We need an AC servo motor with a holding brake and a built-in encoder. The buyer is a large maker of packaging machines, who takes about 20,000 a year and reopens the price every year. It's a middle-priced product: cost counts on every piece, but a stopped line costs him more than the motor does. It drives axes that start and stop all day, some of them vertical.

It must give 1.5 kW at 2000 rpm: 7.16 N m continuously, 21.48 N m at peak, and 3000 rpm at the top. His drives are 220 V three-phase and give 8.3 A, 24.9 A at peak, plus 24 V for the brake. With the power off it has to hold 9 N m. The drive wants 131,072 steps a turn over RS-485, and the true angle within the turn as soon as power comes on. Air is up to 40 C, with washdown, so IP65 with the plugs on, and there may be gearbox oil at the shaft. The shaft sees 490 N sideways at mid-length and 98 N endways.

His machines fix the front: a 130 mm square flange, four M8 bolts on a 145 circle, a 120 H7 register, and a 28 h6 shaft standing 55 out, with an 8 x 7 x 36 key and an M6 thread in the end. His cables end in MIL-DTL-5015 shell 28 plugs, insert 28-1 for power and brake, 28-16 for the encoder. He has 285 mm behind the mounting face, and one fitter has to hold the motor while bolting it up, so 12 kg at most. We have a motor maker's usual shop (winding, presses, machining, electronics, painting) and the usual suppliers of castings, forgings, plastics, rubber, profiles, powder metal, springs and fabrications.

---

**Torque inside a 130 mm flange**

The M8 bolts sit 72.5 mm from the axis. If the body is 63.5 in radius at its corners, 9 mm remain from bolt axis to body, and a socket head needs 6.5. That leaves room for a stator of 120 outside diameter.

I choose a permanent-magnet motor with twelve tooth coils and ten poles. Twelve coils with eight poles is the common alternative, but its winding factor is 0.866 against 0.933, which costs 7% of the torque. The twelve coils have 28 turns each, so 672 conductors at 8.3 A on a 74 mm bore make 24 kA/m. With about 0.84 T in the gap, the shear is 0.933 x 0.84 x 24,000 / 1.41 = 13.3 kPa, and a 68 mm core gives about 7.8 N m. At 24.9 A the iron begins to saturate. I estimate 21.8 N m there, so the peak sets the core's length, not the rated torque. Eight poles would bring that down to about 20 N m, which is too little.

At 3000 rpm the winding's own voltage is 7.8 x 314 / (1.73 x 8.3) = 170 V, below the drive's 220. The wire is 1.25 mm. Four coils in series make 0.30 ohm, and 3 x 8.3² x 0.30 = 62 W when cold.

The magnets are neodymium, bonded on flats and banded with glass fibre, with 1 mm of air to the stator. Twelve teeth and ten poles cog every 6 degrees, so I split the magnets into two rows offset by 3 degrees, and the rows oppose each other. Both cores are stamped from 0.5 mm M400-50A, bought with bonding varnish and baked into blocks of 136 sheets.

**The body around it**

A cast iron housing would be the quiet, stiff choice. Mine weighs about 1.5 kg in aluminium; in iron it would be 4 kg, and the motor would pass 12 kg. A die-cast aluminium housing needs draft: 1 degree over 174 mm is 3 mm a side, and the wall under the deepest groove is only a little over 3 mm. So the housing is a length of 6063-T6 extrusion, bored in one chucking. The side grooves cost nothing in an extrusion; they save some metal and add some surface.

The housing is heated to 150 C and shrunk over the stator with 0.16 mm of interference. Aluminium outgrows steel by 11.4 millionths per kelvin, so the grip is gone after 0.16 / (120 x 11.4e-6) = 117 K, at about 137 C. At 110 C I estimate that it still carries 370 N m.

If the stator slipped, a vertical axis could drop its load, so a 4 mm pin through the housing backs up the fit. At peak torque alone it would take 21.48 / 0.0567 = 379 N, or 30 MPa in shear. Drilling for it into the wound stator would leave chips and burrs, so it stands in a notch stamped in every sheet. The notch lies behind a tooth and leaves 4.3 mm of iron to the slots' corners, where the yoke behind a slot has 4.2. A peg in the pin's hole runs along the notch while the hot housing goes on, and the pin takes its place when all is cold. It is pressed in with retaining compound, which seals it against washdown, and the rating plate covers it.

The two shields are A380 die castings. At 20,000 a year their ribs, cored rims and bosses come out of the die, and only the fits, joint faces and holes are machined. Each enters the housing with a 9 mm spigot that carries an O-ring.

**Shaft and bearings**

The 490 N acts 45.5 mm ahead of the front bearing's centre, and the bearings are 167 mm apart. The front one takes 490 x 212.5 / 167 = 624 N, the rear one 134 N. The 28 mm shaft end needs a larger journal behind it, so the front bearing is a 6206. With the 98 N and the rear wave washer's 130 N both acting forward, its equivalent load is about 850 N. At 19.5 kN dynamic rating that makes about 100,000 hours at 2000 rpm, so grease will end it first. The shaft is C45. It sees 22 N m at the bearing, about 9 MPa in the 29.4 mm relief beside it. Peak torque adds 21,480 / (3.14 x 24³ / 16) = 8 MPa at the output keyway. Even with both trebled for the notches, they make about 50 MPa together, and C45 bears some 250 in endless reversal.

Fixing both bearings is simpler, but over 60 K the housing outgrows the shaft by 0.11 mm between them. So the front bearing locates both ways, between shield and retainer plate outside and between collar and circlip inside. The rear 6204 floats against a wave washer.

**Fitting the brake under the connectors**

The power leads rise behind the winding, so the receptacle's box sits on the housing from 131 to 185 mm behind the mounting face. With the same housing, a brake behind the rear bearing would leave that length empty and add 31 mm at the back, 290 in all. I put it inside the housing instead, ahead of the rear bearing.

Twelve springs of 52 N press the armature on a phenolic disc, and the disc on a fixed plate. With two faces, a mean radius of 34.6 mm and a cautious friction of 0.25, that holds 624 x 0.25 x 2 x 0.0346 = 10.8 N m. Three collars set the 0.15 mm release gap and stop the armature from turning. The body is pressed from iron powder, coil pocket included.

The price is in service. The brake's bore is 44 mm and the bearing is 47, so a puller in the brake's three threads draws off both together.

**An angle that survives a growing shaft**

One step in 131,072 is 9.9 seconds of arc. A resolver is tougher and cheaper, but its error is usually some minutes. I take an optical disc with tracks of 1024, 1023 and 992 lines. Their phases number the 1024 periods at standstill, and dividing each by 128 gives the 17 bits.

With the disc straight on the shaft, heat alone would use up about half of the 0.3 mm gap beside it. So the encoder has two small bearings of its own and is set up on the bench. An M4 screw holds its hub to the shaft, and a flat leaf spring stops the body turning while it follows the shaft endways.

Its receptacle points upward from a pedestal on the cap. Facing rearward it would add 30.5 mm and reach 289.

**Keeping water out and earth in**

Cap and receptacles sit metal on metal on small lands, which earth them and set their 1 mm gaskets to 0.8. The shield O-rings are squeezed by a quarter. The shaft has a 30 x 47 x 7 lip seal with its lip outward, against oil and washdown. It sits 0.8 mm behind the mounting face, clear of the driven hub, and 0.7 mm ahead of the front circlip.

Power and brake leads rise through a bushed 22 mm hole into the box. The encoder's leads have a loop under the cap, so the receptacle can be lifted to reach the plug.

**Order of building**

The brake, at 93.5 mm, can't pass the 74 mm stator bore. So the wound housing is screwed to the front shield first. The rotor, already carrying brake and rear bearing, goes in from behind in a guide. The ram pushes on the shaft's rear shoulder and a tube backs the front bearing's inner ring, so no force passes through balls. Then come the rear shield, the brake's three screws from behind, the encoder and the cap. The encoder's hub goes on the shaft at any angle; its offset to the poles is measured and stored. To change the encoder, one lifts its receptacle to pull the plug, takes off the cap and the encoder's three screws, and measures the new one's offset again.

**Check against the brief**

- Rated 7.16 N m: 7.8 estimated with hot magnets; to be tested, with the winding near 113 C in 40 C air. That temperature has still to be backed by a sum of losses and cooling.
- Peak 21.48 N m: 21.8 estimated, before end leakage and drag. There is no real reserve when hot; to be tested first. Unless a field calculation that includes both losses still gives 21.48, the core must grow, for which 26 mm of length are free.
- 3000 rpm: not shown yet. The 170 V is for hot magnets and leaves out the drop across the winding's resistance and inductance; to be worked out with cold magnets too, then tested under load.
- Holding 9 N m: met by calculation, 10.8 N m; to be confirmed on bedded linings.
- Brake release on 24 V: to be tested with the coil hot and the gap worn to 0.2 mm.
- 131,072 steps, absolute: met by count; accuracy to be tested.
- RS-485: leads and pins are there, but the encoder board's circuit isn't in the model yet and has to be designed.
- 490 N and 98 N: met in shaft and bearings. A forward push goes through collar, front bearing and shield; a rearward one is less than the wave washer's 130 N, and circlip and retainer back that up.
- Flange, register, shaft, keyway, thread and plugs: met. The key itself isn't in the parts list; it must be added, unless the buyer, who is to be asked, fits his own. The pilot is turned to 119.98. The shaft stands 55 out and is 28 h6 back to the mounting face, where a 30 mm shoulder, with a 1.5 mm relief before it, stops the driven hub. A shoulder 5 mm further out would clear a flush oil seal, but leave only 50 mm of the shaft his machines are built for. At peak the output key bears 1.53 kN on 28 x 3 mm, or 18 MPa, of the roughly 100 that a steel hub allows.
- 285 mm behind the face: met, 259.
- 12 kg: met. My sum is about 10: stator 3.0, rotor 2.5, housing 1.5, castings 1.1, brake 1.1, the rest 0.8.
- IP65: to be tested.
- Price: not costed; to be worked out piece by piece at 20,000 a year before release.

One weak spot remains. The winding has no temperature sensor, so the drive's overload trip must keep the motor well below 137 C. Whether it does is a question for the buyer, still open; if not, a sensor must go into the end turns, wired to free pins of the power receptacle. Above 137 C the pin still carries the torque, but only the magnets' pull keeps the stator from sliding rearward.

design.py (build123d, millimetres) builds the pieces and their assembly, and ends with product, the parts list, where each made piece names the folder of its shop programs. Its other words: bodies: what moves as one, the first standing still; joins: how the copies of a body hold; joints: a tree, each at 0 in the pose drawn; after: joints that move first; stops: copies that meet at the end of a range; springs: their two ends; cables: drawn only; order: each copy with the way it comes from, and how far; show: about six seconds of the product at work; stands: false if it is held, hung or bolted down; mounted: what a wall, door or bench holds; in_place: wound, tied or threaded where it sits; carries: the load of its use; yearly: how many are made in a year; spec: the ratings, loads, sizes and flows of such a product; drives: what moves each axis. Part 1 of 3:

FILE: design.py
"""AC servo motor, 1.5 kW at 2000 rpm, with holding brake and 17-bit optical encoder, absolute within one turn.

Pieces on the motor's axis have z along it, toward the rear, and y up. A station (_AT) is a distance from the mounting face.
"""

import math
from functools import cache

from build123d import *


# ---- Shop sizes
STOCK = 0.5  # on cast faces that are machined
DRAFT, DRAFT_INSIDE, DRAFT_SHORT = 1.5, 3, 6
CAST_R = 0.8
LEAD_IN = 0.5
PLAY = 0.04  # off the male diameter of a spigot
PITCH = {2.5: 0.45, 3: 0.5, 4: 0.7, 6: 1}
CLEAR = {2.5: 2.9, 3: 3.4, 4: 4.5, 6: 6.6}
DRILL_POINT = 140
GASKET_T, GASKET_GAP = 1, 0.8
SEAT_PLAY = 0.025  # the main bearings' seats are bored to the top of H7
SPRING_WASHERS = {3: (3.1, 5.6, 1), 6: (6.1, 9.9, 1.6)}  # DIN 7980: bore, outside, thickness

# ---- Front shield
FRAME, FLANGE_T, FLANGE_R = 130, 13, 10
MOUNT_PCD, MOUNT_HOLE, MOUNT_CHAMFER = 145, 9, 1
CORNER_RIM, CORNER_RECESS, RIM_POCKET_DEPTH = 3, 5, 9
PILOT_D, PILOT_H, PILOT_RIM_D, PILOT_STEP_D, STEP_H = 120, 6, 112, 102, 3
PILOT_TOLERANCE = 0.035  # h7, for the machine's H7 register; the pilot is turned to the middle of it
NOSE_D, NOSE_BORE, NOSE_H, NOSE_STEP_D = 61, 52, 10, 74
SEAL_AT, SEAL_D, SEAL_W, SEAL_WEB_D = 0.8, 47, 7, 41  # deep enough to clear the driven hub
SEAL_END = SEAL_AT + SEAL_W
FRONT_BEARING, FRONT_BEARING_AT = (30, 62, 16), 10  # 6206
FRONT_RELIEF_D, FRONT_HUB_D = 54, 70
SHIELD_WALL, RIB_T = 3.5, 2.5
SPIGOT_L, SPIGOT_BORE = 9, 113  # 4.3 of plain register enter the housing ahead of the O-ring
ORING_D, ORING_CORD, ORING_GROOVE_W, ORING_GROOVE_FROM = 117, 2, 2.8, 1.4
TIE_X, TIE_Y, TIE_NOTCH_R, TIE_L, TIE_THREAD = -35, 57, 6, 20, 16
FRONT_NOTCH_DEPTH, REAR_NOTCH_FLOOR = 6.5, 8
RETAINER_D, RETAINER_BORE, RETAINER_T, RETAINER_PCD, RETAINER_THREAD = 90, 54, 3, 76, 9
RETAINER_NIP = 0.15  # the bearing stands proud of its hub, so the retainer clamps it at any width in tolerance
THIRDS = (30, 150, 270)

# ---- Housing
HOUSING_L, RELIEF, RELIEF_R, EDGE_R = 174, 41, 63.5, 3
NEAR_GROOVES, NEAR_GROOVE_W = ((11, 2), (19, 4), (27, 7)), 4  # height, depth
FAR_GROOVES, FAR_GROOVE_W = ((21, 3), (27, 3), (33, 3)), 3
BORE_D, STOP_BORE_D, STOP_L = 120, 119, 3
LEAD_HOLE_D, LEAD_HOLE_AT = 22, 152
MOUTH_W, MOUTH_L = 0.8, 1.4  # the lead-in is wider than the free O-ring
REAR_AT = FLANGE_T + HOUSING_L

# ---- Rear shield
REAR_T, REAR_EDGE_R, SEAT_D, SEAT_H, SEAT_EDGE_R = 12, 1, 118, 5, 1.5
LIP_D, LIP_BORE, LIP_H, LIP_GAP_W = 92, 86, 2.5, 9
REAR_BEARING, REAR_HUB_D, REAR_WEB_D, REAR_WEB_T = (20, 47, 14), 57, 38, 3  # 6204
WAVES, WAVE_GAP, WAVE_T, WAVE_W, WAVE_H = 4, 2, 0.5, 3.8, 2.4
CREEP_CORD, CREEP_GROOVE_D, CREEP_GROOVE_W = 1.5, 49.4, 2  # an O-ring keeps the floating outer ring from turning in its warm seat
BRAKE_PILOT_D, BRAKE_PILOT_L, BRAKE_POST_R, BRAKE_CORE_L = 54, 1.5, 5.4, 10
BRAKE_HEAD_D, BRAKE_HEAD_DEPTH = 7.5, 4.5  # the brake's screws go in from behind, inside the cap's gasket
SEAT_TOP = REAR_T + SEAT_H
REAR_BEARING_AT = REAR_AT - SPIGOT_L

# ---- Encoder cap
CAP_D, CAP_L, CAP_DRAFT, CAP_WALL = 97, 54, 1, 3
CAP_FLANGE_D, CAP_FLANGE_T, CAP_PCD, CAP_EAR_R, CAP_THREAD = 107, 4, 108, 5, 7
CAP_COLLAR_D, CAP_COLLAR_H, CAP_EDGE_R = 102, 8, 1.2
CAP_RIB_PLACES, CAP_RIB_H, CAP_RIB_ROOT, CAP_RIB_TIP = 28, 2.2, 5.4, 1.8
PEDESTAL_W, PEDESTAL_TOP = 54, 65
PEDESTAL_ROOF, PEDESTAL_VAULT_R, PEDESTAL_PIN_L = 7, 13, 16  # the vaulted corners keep the receptacle's threads blind
CAP_SOCKET_Z = 28.5
CAP_LAND_D, CAP_LAND_TOP, CAP_GASKET_W = 102, 38, 3.2  # outside this circle and below this height the cap sits metal on metal
CAP_AT = REAR_AT + SEAT_TOP + GASKET_GAP

# ---- Connector box and receptacles
BOX_W, BOX_H, BOX_R, BOX_AT, BOX_DRAFT = 54, 31, 4, 158, 1
BOX_ROOM, BOX_FLOOR, BOX_COLUMN_R, BOX_CORE = 45.5, 3, 5.2, (7, 20)
BOX_OPENING, BOX_OPENING_Y = (39, 27), 2.5
BOX_RING_D, BOX_GROOVE_W, BOX_GROOVE_DEPTH = 45, 2.5, 1.55  # it rings every hole that goes through
FOOT_L, FOOT_REACH, FOOT_NOTCH_R = 42, 34, 4.5
FOOT_SCREWS = ((-13, 28.5), (13, 28.5))
FLOOR_SCREWS, BOX_THREAD, EARTH_SCREW = ((-9, -16), (9, -16)), 6.5, (13.5, 2.5)
SHELL_D, SHELL_TPI = 44.2, 18  # mates with a 1 3/4-18 UNS coupling nut
SHELL_H, SHELL_BORE, SHELL_DEPTH = 30.5, 38.5, 16
SHELL_FLANGE, SHELL_FLANGE_T, SHELL_HOLES, SHELL_SCREW_HOLE_D, SHELL_THREAD = 50.8, 4, 39.7, 3.7, 7.8
SHELL_PAD_R = 2.7  # the flange is screwed down on four bare pads, which earth it and set the gasket's squeeze
SHELL_BACK_D, SHELL_BACK_L, SHELL_HOLE_D, SHELL_CORE_L, CUP_L = 40, 9, 43, 7, 5
# Inserts 28-1 (3 contacts of size 8, 6 of size 12) and 28-16 (20 of size 16), their contacts drawn alike and on circles
POWER_PINS = [(0, 0)] + [(10 * math.cos(math.radians(a)), 10 * math.sin(math.radians(a))) for a in range(0, 360, 45)]
SIGNAL_PINS = [(r * math.cos(2 * math.pi * k / n), r * math.sin(2 * math.pi * k / n)) for r, n in ((6, 6), (12.5, 14)) for k in range(n)]
LABEL_T, RATING_PLATE, RATING_PLATE_AT, WARNING_LABEL = 0.2, (33, 52), 72.5, (48, 36)

# ---- Stator: 12 teeth
TEETH, STACK_AT, STACK_L, SHEET_T = 12, 46, 68, 0.5
STATOR_BORE, TOOTH_W, SHOE_AT, YOKE_AT, SLOT_OPENING = 74, 10, 38.5, 54, 3
STATOR_GRIP = 0.16  # a shrink fit: it lasts to 137 C, and still carries 370 N m and 6 kN at 110 C
STATOR_PIN_D, STATOR_PIN_L, STATOR_PIN_X, STATOR_PIN_TIP = 4, 8, 15.5, 55.3  # backs up the shrink fit: 30 MPa in shear at peak torque
STATOR_NOTCH_W, STATOR_NOTCH_FLOOR = 4.4, 55  # behind a tooth, where it doesn't narrow the yoke
NEEDLE_LANE = 3  # stays free between two coils, for the 2.5 mm winding needle
LINER_T, LINER_R, LINER_LIP = 0.5, 0.3, 3.7
LINER_OVERHANG = 3  # past each end of the stack: the creepage distance from wire to iron
WEDGE_W, WEDGE_T = 9.6, 0.5  # it overlaps each lip of the liner by 3
INSULATOR_WALL, INSULATOR_DRAFT, INSULATOR_PLAY, SADDLE_R, INNER_CHEEK_H, OUTER_CHEEK_H = 2, 0.5, 0.05, 2, 9.5, 12.5
SADDLE_H = LINER_OVERHANG + SADDLE_R
LINER_L = STACK_L + 2 * LINER_OVERHANG
SHEETS = round(STACK_L / SHEET_T)
TOOTH_ANGLES = [(k + 0.5) * 360 / TEETH for k in range(TEETH)]
SLOT_ANGLES = [k * 360 / TEETH for k in range(TEETH)]
COIL_FROM, COIL_TO = 40.4, YOKE_AT - LINER_T

# ---- Rotor: 10 poles in two rows
POLES, ROW_SKEW, MAGNET_SEAT, MAGNET_W, MAGNET_T, MAGNET_EDGE = 10, 3, 31, 18.5, 4.7, 1.9
ROTOR_WINDOW_D, ROTOR_WINDOW_PCD, MAGNET_LUG_H, BAND_T = 10, 45, 0.8, 0.3
CORE_KEYWAY_W, CORE_KEYWAY_DEPTH, CORE_TAB_PLAY = 6, 1.8, 0.1
BALANCE_D, BALANCE_BORE, BALANCE_T = 68, 29.98, 5  # tight enough to hold when the aluminium is hot
POLE_ANGLES = [k * 360 / POLES + ROW_SKEW / 2 for k in range(POLES)]

# ---- Shaft
SHAFT_D, SHAFT_OUT, SHAFT_THREAD = 28, 55, 20  # the end is 28 h6, a diameter of IEC 60072, with an M6 thread
SHOULDER_AT = 0  # the driven hub stops here, at the mounting face
KEYWAY_W, KEYWAY_DEPTH, KEYWAY_L = 8, 4, 42  # P9, for the DIN 6885 key 8 x 7 x 36 that goes in with the driven hub
COLLAR_D, ROTOR_SEAT_D, NECK_D, HUB_AT = 36, 30, 26, 140
STUB_D, STUB_AT, STUB_L, STUB_THREAD = 8, 201, 18, 10
BRAKE_KEY, BRAKE_KEY_DEPTH = (6, 6, 14), 3.5  # DIN 6885 A
FRONT_CLIP, REAR_CLIP = (28.6, 1.5, 3.5), (19, 1.2, 2.6)  # DIN 471: groove diameter, thickness, width
JOURNAL_GRIP, ROTOR_GRIP, KEY_GRIP = 0.01, 0.05, 0.03

# ---- Brake
BRAKE_D, BRAKE_BODY_L, BRAKE_PCD, BRAKE_GAP, BRAKE_THREAD = 93.5, 20, 85, 0.15, 10
BRAKE_BORE = 44  # less than the rear bearing: a puller in the body's three threads draws that off too, and spares the disc
COIL_POCKET, COIL_POCKET_DEPTH = (59, 76), 14.5
ARMATURE_T, ARMATURE_BORE, PLATE_T, PLATE_BORE = 3.8, 49, 2.9, 56
DISC_D, DISC_T, DISC_STOCK = 76, 4, 0.3
LINING_BORE, DISC_RELIEF = 62, 0.3  # only the disc's rim rubs, at a mean radius of 34.6
COLLAR_OD, COLLAR_ANGLES, PLATE_THREAD, SUNK_HEAD_D = 7, (60, 180, 300), 8, 6.72
SPRING_D, SPRING_WIRE, SPRING_COILS, SPRING_FREE, SPRING_POCKET_D, SPRING_POCKET_DEPTH = 6.2, 1.1, 9, 19.3, 6.5, 15
SPRING_ANGLES = range(15, 360, 30)
BRAKE_FLAT, BRAKE_SOCKET_Z = 46.3, 12  # the socket lies on a flat, over the hole for the coil's ends
BRAKE_LEAD_D, BRAKE_LEAD_Z, BRAKE_SLEEVE_BORE = 4, 10, 3
HUB_SQUARE, HUB_CORNER_D, HUB_SQUARE_T, HUB_BOSS_D, HUB_L, HUB_PLAY = 35, 45, 10, 30, 17, 0.3
HUB_LEAD_IN, HUB_LAND = 2, 0.2  # the lead-in finds a disc that lies 2 mm aside or 7 degrees turned
SLEEVE_D, SLEEVE_BORE = 26, 20.2
COLLAR_L = DISC_T + ARMATURE_T + BRAKE_GAP
POLE_AT = REAR_BEARING_AT - BRAKE_BODY_L
ARMATURE_AT = POLE_AT - BRAKE_GAP - ARMATURE_T
PLATE_AT = POLE_AT - COLLAR_L - PLATE_T
SLEEVE_L = REAR_BEARING_AT - HUB_AT - HUB_L

# ---- Encoder
ENCODER_D, ENCODER_H, ENCODER_WALL, ENCODER_PCD, ENCODER_POST_R, ENCODER_THREAD = 56, 22, 2.5, 48, 3, 5.5
ENCODER_BEARING, ENCODER_LIP_T, ENCODER_LIP_D, ENCODER_BOSS_D = (12, 21, 5), 1.5, 19, 26  # 6801
PRELOAD_GAP, BOND_PLAY = 2.5, 0.03  # the two bearings are bonded under preload, in a jig that centres the disc in the fork
CODE_D, CODE_BORE, CODE_T, CODE_Z, CODE_SEAT_D, CODE_SEAT_T = 40, 14, 1, 16.5, 22, 2
FORK_W, FORK_SILL, FORK_FROM, FORK_TO, FORK_GAP = 11, 10, 15, 27, 0.3
LEAF_T, LEAF_BORE, LEAF_PCD, LEAF_TAB_W, LEAF_REACH, LEAF_SWING, LEAF_THREAD = 0.3, 36, 72, 20, 40.5, 6, 7
LEAF_RING_D, LEAF_SLIT_W, LEAF_SLIT_ANGLE = 68, 2, 160
BOARD_T, BOARD_BORE, BOARD_HOLE_D = 1.6, 16, 2.7
COVER_H, COVER_WALL, COVER_WELL_R, COVER_HOLE_D, COVER_WINDOW_W = 9.5, 1.5, 3, 10, 17
SOCKET_L, SOCKET_H, SOCKET_WALL, PLUG_OUT, PLUG_PITCH, PLUG_GRIP = 9.4, 6.4, 0.8, 3, 2, 0.04  # Molex DuraClik
SOCKET_Y, SIGNAL_WAYS, BRAKE_WAYS = 21, 5, 2
ENCODER_HUB_TOP = 24
LEAF_AT = REAR_AT + SEAT_TOP + LIP_H
ENCODER_AT = LEAF_AT + LEAF_T
BOARD_AT = ENCODER_AT + ENCODER_H
ENCODER_BEARINGS_AT = [ENCODER_AT + ENCODER_LIP_T + k * (ENCODER_BEARING[2] + PRELOAD_GAP) for k in (0, 1)]
ENCODER_BOSS_H = ENCODER_LIP_T + 2 * ENCODER_BEARING[2] + PRELOAD_GAP

AXIS_HEIGHT = FRAME / 2
LOW = (Align.CENTER, Align.CENTER, Align.MIN)
HIGH = (Align.CENTER, Align.CENTER, Align.MAX)


# ---------------------------------------------------------------- Helpers
def polar(radius, angle):
    return radius * math.cos(math.radians(angle)), radius * math.sin(math.radians(angle))


def circle_of(diameter, angles):
    return [polar(diameter / 2, angle) for angle in angles]


def lean(depth, angle):
    return depth * math.tan(math.radians(angle))


TIES = [(TIE_X, TIE_Y), (-TIE_Y, TIE_X), (-TIE_X, -TIE_Y), (TIE_Y, -TIE_X)]
MOUNTS = circle_of(MOUNT_PCD, (45, 135, 225, 315))
SHELL_SCREWS = [(x * SHELL_HOLES / 2, y * SHELL_HOLES / 2) for x, y in ((1, 1), (-1, 1), (-1, -1), (1, -1))]
LEAF_SCREWS = circle_of(LEAF_PCD, (0, 180))
BRAKE_SCREWS = circle_of(BRAKE_PCD, THIRDS)


def section(*points):
    """A half section through (radius, z) points; a third number rounds that corner."""
    with BuildSketch(Plane.XZ) as half:
        Polygon(*[point[:2] for point in points], align=None)
        for r, z, radius in (point for point in points if len(point) == 3):
            fillet(half.vertices().sort_by_distance((r, z, 0))[0], radius)
    return half.sketch


def ring_section(outside, bore, length, chamfer_size):
    """A ring with all four edges chamfered."""
    a, b, c = bore / 2, outside / 2, chamfer_size
    return section((a + c, 0), (b - c, 0), (b, c), (b, length - c), (b - c, length), (a + c, length), (a, length - c), (a, c))


def drill_depth(size, thread):
    return thread + 3 * PITCH[size]


@cache
def tapped_hole(size, thread):
    """A blind tapped hole from z = 0 downward, with its tap drill and the drill's point."""
    core, deep = (size - PITCH[size]) / 2, drill_depth(size, thread)
    with BuildPart() as hole:
        revolve(section((0, 0), (size / 2, 0), (size / 2, -thread), (core, -thread), (core, -deep), (0, -deep - lean(core, 90 - DRILL_POINT / 2))), Axis.Z)
    return hole.part


def rib(inner, outer, angles, floor):
    """Footprints of radial ribs, on a floor."""
    with BuildSketch(floor) as ribs:
        for angle in angles:
            with Locations(polar((inner + outer) / 2, angle)):
                Rectangle(outer - inner, RIB_T + 1, rotation=angle)
    return ribs.sketch


def cross_outline():
    """The outline of housing and rear shield: a square with its corners relieved for the mounting bolts."""
    with BuildSketch() as outline:
        RectangleRounded(FRAME, 2 * RELIEF, EDGE_R)
        RectangleRounded(2 * RELIEF, FRAME, EDGE_R)
        Circle(RELIEF_R)
        fillet([v for v in outline.vertices() if abs(math.hypot(v.X, v.Y) - RELIEF_R) < 0.01], EDGE_R)
    return outline.sketch


@cache
def rim_pockets(face, way):
    """Pockets that core out a shield's rim on both sides of each corner; the housing's end covers them."""
    with BuildPart() as pair:
        for start, end in ((10, RELIEF - 2.5), (TIE_X + TIE_NOTCH_R + 2.5, -10)):
            for depth in (0, RIM_POCKET_DEPTH):
                inset = lean(depth, 3.5)
                with BuildSketch(Plane.XY.offset(face + way * depth)) as pocket:
                    with Locations((start + inset, FRAME / 2 - 2 - inset)):
                        Rectangle(end - start - 2 * inset, 20, align=(Align.MIN, Align.MAX))
                    Circle(BORE_D / 2 + 1.3 + inset, mode=Mode.SUBTRACT)
                    fillet(pocket.vertices(), 1.1 - inset)
            loft(ruled=True)
    with BuildPart() as pockets, PolarLocations(0, 4):
        add(pair.part)
    return pockets.part


def keyhole(diameter, width, top):
    """A circle with the connector pedestal on it."""
    with BuildSketch() as outline:
        Circle(diameter / 2)
        Rectangle(width, top, align=(Align.CENTER, Align.MIN))
    return outline.sketch


def spigot_contour(face, way):
    """The turned spigot of a shield, from its end to the joint face; way is the side of the face on which it stands."""
    r, end = (BORE_D - PLAY) / 2, face + way * SPIGOT_L
    return [(r - LEAD_IN, end), (r, end - way * LEAD_IN), (r, face), (FRAME * 0.7, face)]


def oring_groove(face, way):
    near, far = face + way * ORING_GROOVE_FROM, face + way * (ORING_GROOVE_FROM + ORING_GROOVE_W)
    return section((ORING_D / 2, near), (BORE_D / 2, near), (BORE_D / 2, far), (ORING_D / 2, far))


def shell_pads(play=0.0):
    """The four corners on which a receptacle's flange stands, each round its screw."""
    with BuildSketch() as pads, Locations([(x * 1.5, y * 1.5) for x, y in SHELL_SCREWS]):
        side = SHELL_HOLES / 2 + 2 * (SHELL_PAD_R + play)
        RectangleRounded(side, side, SHELL_PAD_R + play)
    return pads.sketch


@cache
def shell_gasket_seat():
    """What is milled away between the pads; z = 0 under the gasket."""
    with BuildPart() as seat:
        with BuildSketch():
            Rectangle(BOX_W + 10, BOX_W + 10)
            add(shell_pads(), mode=Mode.SUBTRACT)
        extrude(amount=GASKET_GAP + STOCK)
    return seat.part


def shell_screw_cores(cast_face):
    """Short pins that lead the tap drill into the heavy corners under a receptacle."""
    with BuildPart() as pins:
        with BuildSketch(cast_face), Locations(SHELL_SCREWS):
            Circle((3 - PITCH[3]) / 2)
        extrude(amount=-SHELL_CORE_L, taper=4)
    return pins.part


def outside_of(contour, beyond):
    """What the lathe takes off outside a contour that ends on a face."""
    return section(*contour, (contour[-1][0], beyond), (contour[0][0], beyond))


def inside_of(contour):
    """What the lathe takes out of a bore."""
    return section((0, contour[0][1]), *contour, (0, contour[-1][1]))


# ---------------------------------------------------------------- Front shield
FRONT_BEARING_END = FRONT_BEARING_AT + FRONT_BEARING[2]
FRONT_HUB_END = FRONT_BEARING_END - RETAINER_NIP
FRONT_SEAT_R = (FRONT_BEARING[1] + SEAT_PLAY) / 2
PILOT_R = (PILOT_D - PILOT_TOLERANCE / 2) / 2
PILOT_CONTOUR = [(PILOT_R - LEAD_IN, -PILOT_H), (PILOT_R, LEAD_IN - PILOT_H), (PILOT_R, 0), (FRAME * 0.7, 0)]
SEAL_CONTOUR = [(SEAL_D / 2 + LEAD_IN, SEAL_AT), (SEAL_D / 2, SEAL_AT + 2 * LEAD_IN), (SEAL_D / 2, SEAL_END), (SEAL_WEB_D / 2, SEAL_END)]
FRONT_SEAT_CONTOUR = [
    (FRONT_SEAT_R + LEAD_IN, FRONT_HUB_END), (FRONT_SEAT_R, FRONT_HUB_END - LEAD_IN), (FRONT_SEAT_R, FRONT_BEARING_AT),
    (FRONT_RELIEF_D / 2, FRONT_BEARING_AT), (FRONT_RELIEF_D / 2, FRONT_BEARING_AT - 0.7), (SEAL_WEB_D / 2, FRONT_BEARING_AT - 0.7), (SEAL_WEB_D / 2, SEAL_END)]


@cache
def front_shield_casting():
    """Die cast, parted at the flange's back."""
    back, hub_end, spigot_end = FLANGE_T + STOCK, FRONT_HUB_END + STOCK, FLANGE_T + SPIGOT_L + STOCK
    short = lean(STEP_H, DRAFT_SHORT)
    seal, seat, web = SEAL_D / 2 - STOCK / 2, FRONT_BEARING[1] / 2 - STOCK / 2, SEAL_WEB_D / 2 - STOCK
    with BuildPart() as casting:
        with BuildSketch(Plane.XY.offset(back)):
            RectangleRounded(FRAME, FRAME, FLANGE_R)
        extrude(amount=-(back + STOCK), taper=DRAFT)
        Hole(PILOT_D / 2 - 1)
        # Pilot with its ring steps, seal nose, bearing hub and spigot
        revolve(section(
            (web, SEAL_END - STOCK), (seal - lean(SEAL_W, 4), SEAL_END - STOCK, 0.5), (seal, SEAL_AT),
            (NOSE_BORE / 2 - lean(NOSE_H + SEAL_AT, DRAFT_INSIDE), SEAL_AT, CAST_R), (NOSE_BORE / 2, -NOSE_H, CAST_R),
            (NOSE_D / 2, -NOSE_H, 1.5), (NOSE_D / 2 + short, -STEP_H, CAST_R), (NOSE_STEP_D / 2, -STEP_H, 1.2), (NOSE_STEP_D / 2 + short, 0, CAST_R),
            (PILOT_STEP_D / 2 - short, 0, CAST_R), (PILOT_STEP_D / 2, -STEP_H, CAST_R), (PILOT_RIM_D / 2 - short, -STEP_H, 1.5), (PILOT_RIM_D / 2, -PILOT_H, 1.2),
            (PILOT_D / 2 + STOCK - short / 2, -PILOT_H), (PILOT_D / 2 + STOCK + short / 2, -STOCK), (BORE_D / 2 + STOCK + short, back), (BORE_D / 2 + STOCK, spigot_end),
            (SPIGOT_BORE / 2, spigot_end), (SPIGOT_BORE / 2 - lean(spigot_end - SHIELD_WALL, 2.5), SHIELD_WALL, 1.5),
            (FRONT_HUB_D / 2 + lean(hub_end - SHIELD_WALL, 2), SHIELD_WALL, 1.5), (FRONT_HUB_D / 2, hub_end),
            (seat, hub_end), (seat - lean(FRONT_BEARING[2], 2.4), FRONT_BEARING_AT + STOCK, 0.5), (web + short, FRONT_BEARING_AT + STOCK)), Axis.Z)
        # Ribs and the retainer's bosses
        floor = Plane.XY.offset(SHIELD_WALL - 1)
        extrude(rib(FRONT_HUB_D / 2 - 1, SPIGOT_BORE / 2 + 1, range(30, 360, 60), floor), FLANGE_T - 1, taper=2)
        with BuildSketch(floor), Locations(circle_of(RETAINER_PCD, THIRDS)):
            Circle(4.8)
        extrude(amount=hub_end - SHIELD_WALL + 1, taper=1.5)
        # Pockets in the bearing's shoulder keep the wall round the seal thin
        with BuildSketch(Plane.XY.offset(FRONT_BEARING_AT + STOCK)) as pockets:
            Circle(seat - 1.2)
            Circle(SEAL_D / 2 + 2, mode=Mode.SUBTRACT)
            with PolarLocations(0, 3, angular_range=180):
                Rectangle(FRONT_HUB_D, 4.5, mode=Mode.SUBTRACT)
            fillet(pockets.vertices(), 1.5)
        extrude(amount=SEAL_AT + 2 - FRONT_BEARING_AT, dir=(0, 0, 1), taper=3.5, mode=Mode.SUBTRACT)
        # Open notches for the tie screws' heads
        with BuildSketch(Plane.XY.offset(FRONT_NOTCH_DEPTH)), PolarLocations(0, 4), Locations((TIE_X, TIE_Y + 8)):
            SlotCenterToCenter(16, 2 * TIE_NOTCH_R - 0.6, rotation=90)
        extrude(amount=-(FRONT_NOTCH_DEPTH + STOCK), taper=-4, mode=Mode.SUBTRACT)
        # Recesses behind the corners, where the mounting bolts bear
        with BuildSketch(Plane.XY.offset(back)):
            RectangleRounded(FRAME - 2 * CORNER_RIM, FRAME - 2 * CORNER_RIM, FLANGE_R - CORNER_RIM + 1)
            Rectangle(FRAME, 2 * RELIEF - 1, mode=Mode.SUBTRACT)
            Rectangle(2 * RELIEF - 1, FRAME, mode=Mode.SUBTRACT)
            Circle(RELIEF_R - 1, mode=Mode.SUBTRACT)
        extrude(amount=-(CORNER_RECESS + STOCK), taper=DRAFT_SHORT, mode=Mode.SUBTRACT)
        # Cored rim and holes
        add(rim_pockets(back, -1), mode=Mode.SUBTRACT)
        for places, size in ((MOUNTS, MOUNT_HOLE), (TIES, CLEAR[6])):
            with BuildSketch(Plane.XY.offset(back)), Locations(places):
                Circle(size / 2 - 0.2)
            extrude(amount=-back - STOCK, taper=DRAFT_INSIDE, mode=Mode.SUBTRACT)
    return casting.part


@cache
def make_front_shield():
    with BuildPart() as shield:
        add(front_shield_casting())
        revolve(outside_of(PILOT_CONTOUR, -NOSE_H), Axis.Z, mode=Mode.SUBTRACT)
        revolve(inside_of(SEAL_CONTOUR), Axis.Z, mode=Mode.SUBTRACT)
        revolve(inside_of(FRONT_SEAT_CONTOUR), Axis.Z, mode=Mode.SUBTRACT)
        revolve(outside_of([(SPIGOT_BORE / 2 - 1, FLANGE_T + SPIGOT_L), *spigot_contour(FLANGE_T, 1)], FRONT_HUB_END), Axis.Z, mode=Mode.SUBTRACT)
        revolve(oring_groove(FLANGE_T, 1), Axis.Z, mode=Mode.SUBTRACT)
        with Locations((0, 0, FRONT_HUB_END)):
            Cylinder(SPIGOT_BORE / 2, 2 * STOCK, align=LOW, mode=Mode.SUBTRACT)
            with Locations(circle_of(RETAINER_PCD, THIRDS)):
                add(tapped_hole(4, RETAINER_THREAD), mode=Mode.SUBTRACT)
        with Locations(Plane.XY.rotated((180, 0, 0))), Locations(MOUNTS):
            CounterSinkHole(MOUNT_HOLE / 2, MOUNT_HOLE / 2 + MOUNT_CHAMFER, counter_sink_angle=90)
        with Locations(TIES):
            Hole(CLEAR[6] / 2)
    return shield.part


@cache
def make_bearing_retainer():
    """It bridges from the outer ring to its bosses, at 270 MPa under the screws' 3 kN."""
    with BuildPart() as plate:
        with BuildSketch():
            Circle(RETAINER_D / 2)
            Circle(RETAINER_BORE / 2, mode=Mode.SUBTRACT)
            with Locations(circle_of(RETAINER_PCD, THIRDS)):
                Circle(CLEAR[4] / 2, mode=Mode.SUBTRACT)
        extrude(amount=RETAINER_T)
    return plate.part


# ---------------------------------------------------------------- Housing
STOP_Z = STACK_AT - FLANGE_T
HOUSING_CONTOUR = [
    (BORE_D / 2 + MOUTH_W, 0), (BORE_D / 2, MOUTH_L), (BORE_D / 2, STOP_Z - STOP_L - 1), (STOP_BORE_D / 2, STOP_Z - STOP_L), (STOP_BORE_D / 2, STOP_Z),
    (BORE_D / 2, STOP_Z), (BORE_D / 2, HOUSING_L - MOUTH_L), (BORE_D / 2 + MOUTH_W, HOUSING_L)]
HOUSING_TOP = Plane((0, FRAME / 2, BOX_AT - FLANGE_T), x_dir=(0, 0, 1), z_dir=(0, 1, 0))
LEAD_HOLE = (LEAD_HOLE_AT - BOX_AT, BOX_OPENING_Y)


def housing_profile():
    """The extrusion's outside, with two bands of grooves on each side."""
    with BuildSketch() as profile:
        add(cross_outline())
        for side, grooves, width in ((-1, NEAR_GROOVES, NEAR_GROOVE_W), (1, FAR_GROOVES, FAR_GROOVE_W)):
            for height, depth in grooves:
                with Locations((side * FRAME / 2, height), (side * FRAME / 2, -height)):
                    RectangleRounded(2 * depth, width, CAST_R, mode=Mode.SUBTRACT)
        fillet([v for v in profile.vertices() if abs(v.X) > FRAME / 2 - 0.01 and abs(v.Y) < RELIEF - EDGE_R - 1], 0.5)
    return profile.sketch


@cache
def make_housing():
    with BuildPart() as housing:
        extrude(housing_profile(), HOUSING_L)
        revolve(inside_of(HOUSING_CONTOUR), Axis.Z, mode=Mode.SUBTRACT)
        with Locations(TIES):
            add(tapped_hole(6, TIE_THREAD), rotation=(180, 0, 0), mode=Mode.SUBTRACT)
            with Locations((0, 0, HOUSING_L)):
                add(tapped_hole(6, TIE_THREAD), mode=Mode.SUBTRACT)
        with Locations(HOUSING_TOP):
            with Locations(LEAD_HOLE):
                Hole(LEAD_HOLE_D / 2, 12)
            # The stator's pin, under the rating plate
            with Locations((RATING_PLATE_AT - BOX_AT, STATOR_PIN_X)):
                Hole((STATOR_PIN_D - JOURNAL_GRIP) / 2, 12)
            with Locations(*FLOOR_SCREWS, EARTH_SCREW):
                Hole(4 / 2, 12)
            with Locations(*FOOT_SCREWS):
                add(tapped_hole(4, BOX_THREAD), mode=Mode.SUBTRACT)
    return housing.part


# ---------------------------------------------------------------- Rear shield
REAR_HUB_END = -SPIGOT_L - BRAKE_PILOT_L
REAR_WEB_Z = REAR_BEARING[2] - SPIGOT_L + WAVE_GAP
REAR_SEAT_R = (REAR_BEARING[1] + SEAT_PLAY) / 2
CREEP_Z = REAR_BEARING[2] / 2 - SPIGOT_L
REAR_SEAT_CONTOUR = [
    (REAR_SEAT_R + LEAD_IN, REAR_HUB_END), (REAR_SEAT_R, REAR_HUB_END + 2 * LEAD_IN), (REAR_SEAT_R, REAR_WEB_Z),
    (REAR_WEB_D / 2, REAR_WEB_Z), (REAR_WEB_D / 2, REAR_WEB_Z + REAR_WEB_T)]
BRAKE_PILOT_CONTOUR = [
    (REAR_BEARING[1] / 2 - 1, REAR_HUB_END), ((BRAKE_PILOT_D - PLAY) / 2 - LEAD_IN, REAR_HUB_END), ((BRAKE_PILOT_D - PLAY) / 2, REAR_HUB_END + LEAD_IN),
    ((BRAKE_PILOT_D - PLAY) / 2, -SPIGOT_L), (BORE_D / 2 + 2, -SPIGOT_L)]
LIP_CONTOUR = [
    (LEAF_PCD / 2 - 6, SEAT_TOP + LIP_H), ((LIP_D - PLAY) / 2 - LEAD_IN, SEAT_TOP + LIP_H), ((LIP_D - PLAY) / 2, SEAT_TOP + LIP_H - LEAD_IN),
    ((LIP_D - PLAY) / 2, SEAT_TOP), (FRAME * 0.56, SEAT_TOP)]


def brake_post_cores(face, way, *steps):
    """Pins that core the holes in the brake's posts, going in from a face; each step is a finished diameter and a length."""
    with BuildPart() as pins:
        for diameter, length in steps:
            with BuildSketch(Plane.XY.offset(face)), Locations(BRAKE_SCREWS):
                Circle((diameter - STOCK) / 2)
            extrude(amount=way * length, taper=DRAFT_INSIDE)
            face += way * length
    return pins.part


def brake_head_cores():
    return brake_post_cores(SEAT_TOP + STOCK, -1, (BRAKE_HEAD_D, BRAKE_HEAD_DEPTH), (CLEAR[4], BRAKE_CORE_L))


@cache
def rear_shield_casting():
    """Die cast, parted at the joint face."""
    face, top, lip_top, floor_z = -STOCK, SEAT_TOP + STOCK, SEAT_TOP + LIP_H + STOCK, SEAT_TOP - SHIELD_WALL
    spigot_end, hub_end, web_back = -SPIGOT_L - STOCK, REAR_HUB_END - STOCK, REAR_WEB_Z + REAR_WEB_T
    short = lean(LIP_H, DRAFT_SHORT)
    seat, web = REAR_BEARING[1] / 2 - STOCK / 2, REAR_WEB_D / 2 - STOCK
    with BuildPart() as casting:
        extrude(Pos(0, 0, face) * cross_outline(), REAR_T + STOCK, taper=DRAFT + 0.2)
        fillet(casting.faces().sort_by(Axis.Z)[-1].edges(), REAR_EDGE_R)
        # The cap's seat: round, blended at root and edge, with a pad for the pedestal
        revolve(section(
            (0, REAR_T - 1), (SEAT_D / 2 + 2, REAR_T - 1), (SEAT_D / 2 + 2, REAR_T), (SEAT_D / 2, REAR_T, REAR_EDGE_R),
            (SEAT_D / 2 - lean(SEAT_H, DRAFT_INSIDE), top, SEAT_EDGE_R), (0, top)), Axis.Z)
        with BuildSketch(Plane.XY.offset(REAR_T - REAR_EDGE_R)):
            Rectangle(PEDESTAL_W + 1, PEDESTAL_TOP - 0.5, align=(Align.CENTER, Align.MIN))
        extrude(amount=top - REAR_T + REAR_EDGE_R, taper=DRAFT_INSIDE)
        Hole(SPIGOT_BORE / 2 + 1)
        # Spigot, floor, bearing hub and the cap's pilot lip
        revolve(section(
            (web, web_back), (web + short, REAR_WEB_Z - STOCK), (seat - lean(REAR_WEB_Z - hub_end, 2.3), REAR_WEB_Z - STOCK, 0.5), (seat, hub_end),
            (REAR_HUB_D / 2 - 0.7, hub_end), (REAR_HUB_D / 2, floor_z, 1.5), (SPIGOT_BORE / 2 - lean(floor_z - spigot_end, 2.5), floor_z, 2), (SPIGOT_BORE / 2, spigot_end),
            (BORE_D / 2 + STOCK, spigot_end), (BORE_D / 2 + STOCK + short, face), (SPIGOT_BORE / 2 + 2, top),
            (LIP_D / 2 + STOCK + short, top), (LIP_D / 2 + STOCK, lip_top), (LIP_BORE / 2, lip_top), (LIP_BORE / 2 - short, SEAT_TOP, CAST_R),
            (REAR_BEARING[1] / 2 + 0.5, SEAT_TOP, CAST_R), (REAR_BEARING[1] / 2, web_back, CAST_R)), Axis.Z)
        # Ribs, the brake's posts, and bosses for cap and encoder spring
        floor = Plane.XY.offset(floor_z + 1)
        extrude(rib(REAR_HUB_D / 2 - 2, SPIGOT_BORE / 2 + 1, range(30, 360, 60), floor), -floor_z, taper=2)
        for places, radius, end in ((BRAKE_SCREWS, BRAKE_POST_R, spigot_end), (circle_of(CAP_PCD, THIRDS), 4, 6), (LEAF_SCREWS, 4, 8)):
            with BuildSketch(floor), Locations(places):
                Circle(radius)
            extrude(amount=end - floor_z - 1, taper=1.5)
        with BuildSketch(Plane.XY.offset(SEAT_TOP)), Locations(LEAF_SCREWS):
            Circle(4.3)
        extrude(amount=LIP_H + STOCK, taper=DRAFT_SHORT)
        # Gaps in the lip for the heads of the brake's screws
        with BuildSketch(Plane.XY.offset(top)), PolarLocations(BRAKE_PCD / 2 + 2, 3, start_angle=THIRDS[0]):
            Rectangle(8, LIP_GAP_W)
        extrude(amount=LIP_H + STOCK, taper=-DRAFT_SHORT, mode=Mode.SUBTRACT)
        # Corner notches for the tie screws' heads
        with BuildSketch(Plane.XY.offset(REAR_NOTCH_FLOOR)), PolarLocations(0, 4), Locations((TIE_X - TIE_NOTCH_R, TIE_Y + TIE_NOTCH_R)):
            RectangleRounded(4 * TIE_NOTCH_R - 0.6, 4 * TIE_NOTCH_R - 0.6, TIE_NOTCH_R - 0.3)
        extrude(amount=REAR_T - REAR_NOTCH_FLOOR, taper=-5, mode=Mode.SUBTRACT)
        # Cored rim and holes
        add([rim_pockets(face, 1), brake_head_cores(), brake_post_cores(spigot_end, 1, (CLEAR[4], BRAKE_CORE_L))], mode=Mode.SUBTRACT)
        with BuildSketch(Plane.XY.offset(REAR_NOTCH_FLOOR)), Locations(TIES):
            Circle(CLEAR[6] / 2 - 0.2)
        extrude(amount=face - REAR_NOTCH_FLOOR, taper=3.5, mode=Mode.SUBTRACT)
    return casting.part


@cache
def make_rear_shield():
    with BuildPart() as shield:
        add(rear_shield_casting())
        revolve(outside_of(BRAKE_PILOT_CONTOUR, REAR_HUB_END - 1), Axis.Z, mode=Mode.SUBTRACT)
        revolve(outside_of(spigot_contour(0, -1), REAR_HUB_END), Axis.Z, mode=Mode.SUBTRACT)
        revolve(oring_groove(0, -1), Axis.Z, mode=Mode.SUBTRACT)
        revolve(inside_of(REAR_SEAT_CONTOUR), Axis.Z, mode=Mode.SUBTRACT)
        revolve(outside_of(LIP_CONTOUR, SEAT_TOP + LIP_H + 1), Axis.Z, mode=Mode.SUBTRACT)
        with Locations(TIES):
            Hole(CLEAR[6] / 2)
        with Locations((0, 0, CREEP_Z)):
            Cylinder(CREEP_GROOVE_D / 2, CREEP_GROOVE_W, mode=Mode.SUBTRACT)
        with Locations((0, 0, SEAT_TOP)), Locations(BRAKE_SCREWS):
            CounterBoreHole(CLEAR[4] / 2, BRAKE_HEAD_D / 2, BRAKE_HEAD_DEPTH)
        with Locations((0, 0, SEAT_TOP)), Locations(circle_of(CAP_PCD, THIRDS)):
            add(tapped_hole(3, CAP_THREAD), mode=Mode.SUBTRACT)
        with Locations((0, 0, SEAT_TOP + LIP_H)), Locations(LEAF_SCREWS):
            add(tapped_hole(3, LEAF_THREAD), mode=Mode.SUBTRACT)
    return shield.part


# ---------------------------------------------------------------- Encoder cap: z = 0 on the gasket
CAP_TOP = Plane((0, PEDESTAL_TOP, CAP_SOCKET_Z), x_dir=(0, 0, 1), z_dir=(0, 1, 0))
CAP_CAST_FACE, CAP_CAST_TOP = -GASKET_GAP - STOCK, CAP_TOP.offset(GASKET_GAP + STOCK)
CAP_PILOT_CONTOUR = [
    (CAP_LAND_D / 2, -GASKET_GAP), (CAP_LAND_D / 2, 0), (LIP_D / 2 + 0.3, 0), (LIP_D / 2, 0.3), (LIP_D / 2, LIP_H), (LIP_D / 2 - 1, LIP_H)]
CAP_ROOM = (LIP_D - 2 * STOCK, PEDESTAL_W - 2 * CAP_WALL - 1, PEDESTAL_TOP - PEDESTAL_ROOF)


def cap_flange():
    """The flange with its three ears, and the collar from which the ribs rise."""
    with BuildPart() as flange:
        with BuildSketch(Plane.XY.offset(CAP_CAST_FACE)) as outline:
            Circle(CAP_FLANGE_D / 2)
            with Locations(circle_of(CAP_PCD, THIRDS)):
                Circle(CAP_EAR_R)
            fillet([v for v in outline.vertices() if abs(math.hypot(v.X, v.Y) - CAP_FLANGE_D / 2) < 0.01 and abs(v.Y) > 1], 2)
        extrude(amount=CAP_FLANGE_T - CAP_CAST_FACE, taper=DRAFT_INSIDE)
        fillet(flange.faces().sort_by(Axis.Z)[-1].edges(), CAP_EDGE_R)
        collar = CAP_COLLAR_D / 2
        revolve(section((0, 0), (collar + lean(CAP_COLLAR_H, DRAFT), 0), (collar, CAP_COLLAR_H, CAP_EDGE_R), (0, CAP_COLLAR_H)), Axis.Z)
    return flange.part


def cap_room():
    """The core's shape inside the cap."""
    with BuildPart() as room:
        with BuildSketch(Plane.XY.offset(CAP_CAST_FACE)) as outline:
            add(keyhole(*CAP_ROOM))
            fillet(outline.vertices().group_by(Axis.Y)[-1], PEDESTAL_VAULT_R)
            fillet([v for v in outline.vertices() if v.Y > 1 and abs(math.hypot(v.X, v.Y) - CAP_ROOM[0] / 2) < 0.01], 3)
        extrude(amount=CAP_L - CAP_WALL - CAP_CAST_FACE, taper=1.4)
        fillet(room.faces().sort_by(Axis.Z)[-1].edges(), 1.2)
    return room.part


@cache
def cap_casting():
    """Die cast, parted at the joint face; a slide forms the pedestal's top and its holes."""
    flank = math.degrees(math.atan2(CAP_RIB_H + 0.4, (CAP_RIB_ROOT - CAP_RIB_TIP) / 2))
    with BuildPart() as casting:
        with BuildSketch(Plane.XY.offset(CAP_CAST_FACE)) as outline:
            add(keyhole(CAP_D, PEDESTAL_W, PEDESTAL_TOP + 3))
            # Ribs all round, except where the pedestal stands
            for angle in ((k + 0.5) * 360 / CAP_RIB_PLACES for k in range(CAP_RIB_PLACES)):
                if abs(angle - 90) > 40:
                    with Locations(polar((CAP_D + CAP_RIB_H) / 2 - 0.2, angle)):
                        Trapezoid(CAP_RIB_ROOT, CAP_RIB_H + 0.4, flank, rotation=angle - 90)
            fillet([v for v in outline.vertices() if abs(math.hypot(v.X, v.Y) - CAP_D / 2) < 0.01], 3)
        extrude(amount=CAP_L - CAP_CAST_FACE, taper=CAP_DRAFT)
        split(bisect_by=CAP_CAST_TOP, keep=Keep.BOTTOM)
        add(cap_flange())
        add([cap_room(), shell_screw_cores(CAP_CAST_TOP)], mode=Mode.SUBTRACT)
        with BuildSketch(CAP_CAST_TOP):
            Circle(SHELL_HOLE_D / 2 + 0.5)
        extrude(amount=-PEDESTAL_PIN_L, taper=DRAFT_INSIDE, mode=Mode.SUBTRACT)
    return casting.part


@cache
def make_encoder_cap():
    with BuildPart() as cap:
        add(cap_casting())
        split(bisect_by=Plane.XY.offset(-GASKET_GAP))
        split(bisect_by=CAP_TOP.offset(GASKET_GAP), keep=Keep.BOTTOM)
        revolve(inside_of(CAP_PILOT_CONTOUR), Axis.Z, mode=Mode.SUBTRACT)
        with Locations((0, CAP_LAND_TOP)):
            Box(FRAME, PEDESTAL_TOP, 2 * GASKET_GAP, align=(Align.CENTER, Align.MIN, Align.MAX), mode=Mode.SUBTRACT)
        with Locations(circle_of(CAP_PCD, THIRDS)):
            Hole(CLEAR[3] / 2, CAP_FLANGE_T)
        with Locations(CAP_TOP):
            add(shell_gasket_seat(), mode=Mode.SUBTRACT)
        with Locations(CAP_TOP.offset(GASKET_GAP)), Locations(SHELL_SCREWS):
            add(tapped_hole(3, SHELL_THREAD), mode=Mode.SUBTRACT)
    return cap.part


@cache
def make_cap_gasket():
    """A narrow band, so that three M3 screws can squeeze it down to the cap's land."""
    bore, width, top = LIP_D + 0.8, CAP_ROOM[1], CAP_ROOM[2] + 2
    with BuildPart() as gasket:
        with BuildSketch():
            add(keyhole(bore + 2 * CAP_GASKET_W, width + 2 * CAP_GASKET_W, top + CAP_GASKET_W))
            add(keyhole(bore, width, top), mode=Mode.SUBTRACT)
        extrude(amount=GASKET_T)
    return gasket.part


# ---------------------------------------------------------------- Connector box
BOX_TOP = BOX_H + GASKET_GAP


def box_column_cores():
    """Pins that core out the corner columns from below."""
    with BuildPart() as pins:
        with BuildSketch(Plane.XY.offset(-STOCK)), Locations([(x * 1.05, y * 1.05) for x, y in SHELL_SCREWS]):
            Circle(BOX_CORE[0] / 2)
        extrude(amount=BOX_CORE[1], taper=2.5)
    return pins.part


@cache
def box_casting():
    """Die cast, parted at its underside."""
    with BuildPart() as casting:
        with BuildSketch(Plane.XY.offset(-STOCK)):
            RectangleRounded(BOX_W, BOX_W, BOX_R)
        extrude(amount=BOX_TOP + 2 * STOCK, taper=BOX_DRAFT)
        with BuildSketch(Plane.XY.offset(-STOCK)), Locations((0, FOOT_REACH / 2)):
            RectangleRounded(FOOT_L, FOOT_REACH, 2)
        extrude(amount=BOX_FLOOR + STOCK, taper=DRAFT_INSIDE)
        # A gusset on the foot, between the two notches for its screws
        with BuildSketch(Plane.XY.offset(BOX_FLOOR)), Locations((0, BOX_W / 2)):
            Rectangle(14, 11)
        with BuildSketch(Plane.XY.offset(BOX_FLOOR + 6)), Locations((0, BOX_W / 2 - 1.5)):
            Rectangle(12, 2)
        loft(ruled=True)
        with BuildSketch(Plane.XY.offset(BOX_FLOOR)), Locations(*FOOT_SCREWS):
            Circle(FOOT_NOTCH_R - 0.5)
        extrude(amount=BOX_H, taper=-BOX_DRAFT, mode=Mode.SUBTRACT)
        # The room, with a column in each corner
        with BuildSketch(Plane.XY.offset(BOX_TOP + STOCK)) as room:
            Rectangle(BOX_ROOM, BOX_ROOM)
            with Locations([(x * 1.2, y * 1.2) for x, y in SHELL_SCREWS]):
                RectangleRounded(SHELL_HOLES * 0.2 + 2 * BOX_COLUMN_R, SHELL_HOLES * 0.2 + 2 * BOX_COLUMN_R, BOX_COLUMN_R, mode=Mode.SUBTRACT)
            fillet([v for v in room.vertices() if max(abs(v.X), abs(v.Y)) > BOX_ROOM / 2 - 0.01], 2)
        extrude(amount=BOX_FLOOR - BOX_TOP - STOCK, taper=1.9, mode=Mode.SUBTRACT)
        with BuildSketch(Plane.XY.offset(BOX_FLOOR)), Locations((0, BOX_OPENING_Y)):
            SlotOverall(*BOX_OPENING)
        extrude(amount=-(BOX_FLOOR + STOCK), taper=DRAFT_SHORT, mode=Mode.SUBTRACT)
        add([box_column_cores(), shell_screw_cores(Plane.XY.offset(BOX_TOP + STOCK))], mode=Mode.SUBTRACT)
    return casting.part


@cache
def make_connector_box():
    with BuildPart() as box:
        add(box_casting())
        split(bisect_by=Plane.XY)
        split(bisect_by=Plane.XY.offset(BOX_TOP), keep=Keep.BOTTOM)
        with Locations((0, 0, BOX_H)):
            add(shell_gasket_seat(), mode=Mode.SUBTRACT)
        with BuildSketch():
            Circle(BOX_RING_D / 2 + BOX_GROOVE_W)
            Circle(BOX_RING_D / 2, mode=Mode.SUBTRACT)
        extrude(amount=BOX_GROOVE_DEPTH, mode=Mode.SUBTRACT)
        with Locations(*FOOT_SCREWS, *FLOOR_SCREWS):
            Hole(CLEAR[4] / 2, BOX_FLOOR)
        with Locations((0, 0, BOX_TOP)), Locations(SHELL_SCREWS):
            add(tapped_hole(3, SHELL_THREAD), mode=Mode.SUBTRACT)
    return box.part


@cache
def make_receptacle_gasket():
    """It seals inside the four pads, so the screws stay outside the seal."""
    with BuildPart() as gasket:
        with BuildSketch() as outline:
            Rectangle(SHELL_FLANGE, SHELL_FLANGE)
            add(shell_pads(0.2), mode=Mode.SUBTRACT)
            fillet([v for v in outline.vertices() if max(abs(v.X), abs(v.Y)) > SHELL_FLANGE / 2 - 0.01], 0.5)
            Circle(SHELL_HOLE_D / 2, mode=Mode.SUBTRACT)
        extrude(amount=GASKET_T)
    return gasket.part

def receptacle(pins, pin_d):
    """A box receptacle with its threaded shell, key, pins and solder cups; z = 0 under the flange."""
    # The thread is drawn as rings, and the insulating insert as one with the shell
    pitch, r, face = 25.4 / SHELL_TPI, SHELL_D / 2, SHELL_H - SHELL_DEPTH
    crests = [SHELL_FLANGE_T + 3 + k * pitch for k in range(15)]
    thread = [point for z in crests for point in ((r - 0.7, z - pitch / 2), (r, z - 0.1), (r, z + 0.1))]
    with BuildPart() as shell:
        with BuildSketch():
            RectangleRounded(SHELL_FLANGE, SHELL_FLANGE, 4.5)
            with Locations(SHELL_SCREWS):
                Circle(SHELL_SCREW_HOLE_D / 2, mode=Mode.SUBTRACT)
        extrude(amount=SHELL_FLANGE_T)
        chamfer(shell.faces().sort_by(Axis.Z)[-1].outer_wire().edges(), 0.6)
        revolve(section(
            (0, -SHELL_BACK_L), (SHELL_BACK_D / 2, -SHELL_BACK_L), (SHELL_BACK_D / 2, 0), (r - 0.7, 0), *thread, (r - 0.7, crests[-1] + pitch / 2),
            (r - 0.7, SHELL_H, 1), (SHELL_BORE / 2, SHELL_H), (SHELL_BORE / 2, face), (0, face)), Axis.Z)
        with Locations((-SHELL_BORE / 2, 0, face)):
            Box(3, 2.4, SHELL_DEPTH - 2, align=LOW)
        with Locations((0, 0, -SHELL_BACK_L - CUP_L)), Locations(pins):
            Cylinder(pin_d / 2 + 0.6, CUP_L, align=LOW)
        with Locations((0, 0, face)), Locations(pins):
            Cylinder(pin_d / 2, SHELL_DEPTH - 6, align=LOW)
    return shell.part


@cache
def make_power_receptacle():
    return receptacle(POWER_PINS, 2.4)


@cache
def make_encoder_receptacle():
    return receptacle(SIGNAL_PINS, 1.6)


@cache
def make_bush(hole, length, wall):
    """A flanged rubber bush, drawn free, a little larger than its hole."""
    r = hole / 2
    with BuildPart() as bush:
        revolve(section((r - wall, wall, wall / 2), (r + wall, wall), (r + wall, 0), (r + 0.1, 0), (r + 0.1, -length), (r - wall, -length, wall / 2)), Axis.Z)
    return bush.part


LUG_T, LUG_BARREL, LOCK_WASHER_T = 0.8, (0, 6.5, 9), 0.5


@cache
def make_earth_washer():
    # Drawn pressed flat, without its teeth
    with BuildPart() as washer:
        Cylinder(8 / 2, LOCK_WASHER_T, align=LOW)
        Hole(4.3 / 2)
    return washer.part


@cache
def make_earth_lug():
    with BuildPart() as lug:
        with BuildSketch():
            Circle(4)
            Rectangle(4, LUG_BARREL[1], align=(Align.CENTER, Align.MIN))
            Circle(4.3 / 2, mode=Mode.SUBTRACT)
        extrude(amount=LUG_T)
        with Locations(LUG_BARREL[:2]):
            Cylinder(2, LUG_BARREL[2], align=LOW)
    return lug.part


def label(size):
    with BuildPart() as foil:
        with BuildSketch():
            RectangleRounded(*size, 2)
        extrude(amount=LABEL_T)
    return foil.part


@cache
def make_rating_plate():
    return label(RATING_PLATE)


@cache
def make_warning_label():
    return label(WARNING_LABEL)


# ---------------------------------------------------------------- Stator
def beside(along, across):
    """A point in a slot that lies about the x axis, measured along and across the tooth on its +y side."""
    return tuple(Vector(along, -across).rotate(Axis.Z, 180 / TEETH))[:2]


def slot_floor(inset=0.0):
    """The middle of a slot's floor, where the yoke's two flats meet."""
    return (YOKE_AT - inset) / math.cos(math.pi / TEETH), 0


def both_sides(half, middle):
    return [*half, middle, *[(x, -y) for x, y in reversed(half)]]


def stator_slot():
    """One slot, about the x axis, between two teeth; it opens into the bore."""
    tip = (SHOE_AT - SLOT_OPENING / 2 * math.sin(math.pi / TEETH)) / math.cos(math.pi / TEETH)
    return both_sides([(STATOR_BORE / 2 - 2, SLOT_OPENING / 2), (tip, SLOT_OPENING / 2), beside(SHOE_AT, TOOTH_W / 2), beside(YOKE_AT, TOOTH_W / 2)], slot_floor())


@cache
def make_stator_lamination():
    with BuildPart() as sheet:
        with BuildSketch():
            Circle((BORE_D + STATOR_GRIP) / 2)
            Circle(STATOR_BORE / 2, mode=Mode.SUBTRACT)
            with PolarLocations(0, TEETH):
                Polygon(*stator_slot(), align=None, mode=Mode.SUBTRACT)
            with Locations((STATOR_PIN_X, STATOR_NOTCH_FLOOR)):
                Rectangle(STATOR_NOTCH_W, TOOTH_W, align=(Align.CENTER, Align.MIN), mode=Mode.SUBTRACT)
        extrude(amount=SHEET_T)
    return sheet.part


@cache
def make_stator_pin():
    with BuildPart() as pin:
        Cylinder(STATOR_PIN_D / 2, STATOR_PIN_L, align=LOW)
        chamfer(pin.edges().filter_by(GeomType.CIRCLE), 0.6)
    return pin.part


def liner_face(inset):
    """A face of the slot liner, from lip to lip."""
    flank = TOOTH_W / 2 + inset
    return both_sides([beside(SHOE_AT + inset, TOOTH_W / 2 + LINER_LIP), beside(SHOE_AT + inset, flank), beside(YOKE_AT - inset, flank)], slot_floor(inset))


WEDGE_AT = liner_face(LINER_T)[0][0]


@cache
def make_slot_liner():
    """One thin profile that covers shoes, flanks and yoke for the whole stack, without a joint."""
    outer, inner = liner_face(0), liner_face(LINER_T)
    with BuildPart() as liner:
        with BuildSketch():
            with BuildLine():
                FilletPolyline(*outer, radius=LINER_R + LINER_T)
                FilletPolyline(*inner, radius=LINER_R)
                for end in (0, -1):
                    Line(outer[end], inner[end])
            make_face()
        extrude(amount=LINER_L, dir=(0, 0, 1))
    return liner.part


@cache
def make_slot_wedge():
    with BuildPart() as strip:
        with BuildSketch():
            RectangleRounded(WEDGE_W, LINER_L, 1)
        extrude(amount=WEDGE_T)
    return strip.part


def saddle_cores():
    """Pockets under the end insulator's saddles, which keep its wall even."""
    with BuildPart() as cores:
        with BuildSketch(), PolarLocations((COIL_FROM + YOKE_AT) / 2, TEETH):
            RectangleRounded(YOKE_AT - COIL_FROM, TOOTH_W - 2 * INSULATOR_WALL, 1)
        extrude(amount=SADDLE_H - INSULATOR_WALL, taper=DRAFT_INSIDE)
    return cores.part


@cache
def make_end_insulator():
    """A ring on each end of the stack, located by the liners' overhang: a saddle for each coil's turns, between two cheeks. z = 0 on the stack."""
    width, bore, shoe, yoke = TOOTH_W - 2 * INSULATOR_PLAY, STATOR_BORE / 2, SHOE_AT - INSULATOR_PLAY, YOKE_AT + INSULATOR_PLAY
    with BuildPart() as tooth:
        with BuildSketch(Plane.YZ.offset(COIL_FROM - 1)) as saddle:
            Trapezoid(width, SADDLE_H, 90 - INSULATOR_DRAFT, align=(Align.CENTER, Align.MIN))
            fillet(saddle.vertices().group_by(Axis.Y)[-1], SADDLE_R)
        extrude(amount=yoke - COIL_FROM + 2)
        with BuildSketch(), Locations((bore, 0)):
            Rectangle(shoe - bore, TOOTH_W + 2 * LINER_LIP - 1, align=(Align.MIN, Align.CENTER))
            Rectangle(COIL_FROM - bore, width, align=(Align.MIN, Align.CENTER))
        extrude(amount=INNER_CHEEK_H, taper=INSULATOR_DRAFT)
    with BuildPart() as insulator:
        with BuildSketch():
            RegularPolygon(yoke + INSULATOR_WALL, TEETH, major_radius=False, rotation=TOOTH_ANGLES[0])
        extrude(amount=OUTER_CHEEK_H, taper=INSULATOR_DRAFT)
        with BuildSketch():
            RegularPolygon(yoke, TEETH, major_radius=False, rotation=TOOTH_ANGLES[0])
        extrude(amount=OUTER_CHEEK_H, taper=-INSULATOR_DRAFT, mode=Mode.SUBTRACT)
        with PolarLocations(0, TEETH):
            add(tooth.part)
        add(saddle_cores(), mode=Mode.SUBTRACT)
    return insulator.part


COIL_FLANK = TOOTH_W / 2 + LINER_T


def coil_build(along):
    """How thick a coil is at a place along its tooth: it fills its half of the slot, up to the needle's lane."""
    return lean(along, 180 / TEETH) - NEEDLE_LANE / 2 / math.cos(math.pi / TEETH) - COIL_FLANK


def coil_end(along):
    """How far the end turns reach from the middle of the stack."""
    return STACK_L / 2 + SADDLE_H + coil_build(along)


@cache
def make_coil():
    """28 turns of 1.25 mm wire, 47% copper in their 72 mm2, drawn as their envelope."""
    with BuildPart() as coil:
        for along in (COIL_FROM, COIL_TO):
            with BuildSketch(Plane.YZ.offset(along)):
                RectangleRounded(2 * (COIL_FLANK + coil_build(along)), 2 * coil_end(along), SADDLE_R + coil_build(along))
        loft(ruled=True)
        with BuildSketch(Plane.YZ):
            RectangleRounded(2 * COIL_FLANK, STACK_L + 2 * SADDLE_H, SADDLE_R)
        extrude(amount=YOKE_AT, mode=Mode.SUBTRACT)
        chamfer(coil.faces().sort_by(Axis.X)[-1].inner_wires()[0].edges(), LINER_R)
    return coil.part


STAR_D, STAR_L = 6, 12


@cache
def make_star_splice():
    with BuildPart() as splice:
        Cylinder(STAR_D / 2, STAR_L, align=LOW)
        fillet(splice.edges().filter_by(GeomType.CIRCLE), 1)
    return splice.part


# ---------------------------------------------------------------- Rotor
def rotor_outline():
    """A flat for each magnet, with a lug between them."""
    half = MAGNET_W / 2 + 0.1
    pole = [(MAGNET_SEAT + MAGNET_LUG_H, -half), (MAGNET_SEAT, -half), (MAGNET_SEAT, half), (MAGNET_SEAT + MAGNET_LUG_H, half)]
    return [tuple(Vector(point).rotate(Axis.Z, angle))[:2] for angle in POLE_ANGLES for point in pole]


ROTOR_WINDOWS = circle_of(ROTOR_WINDOW_PCD, POLE_ANGLES)
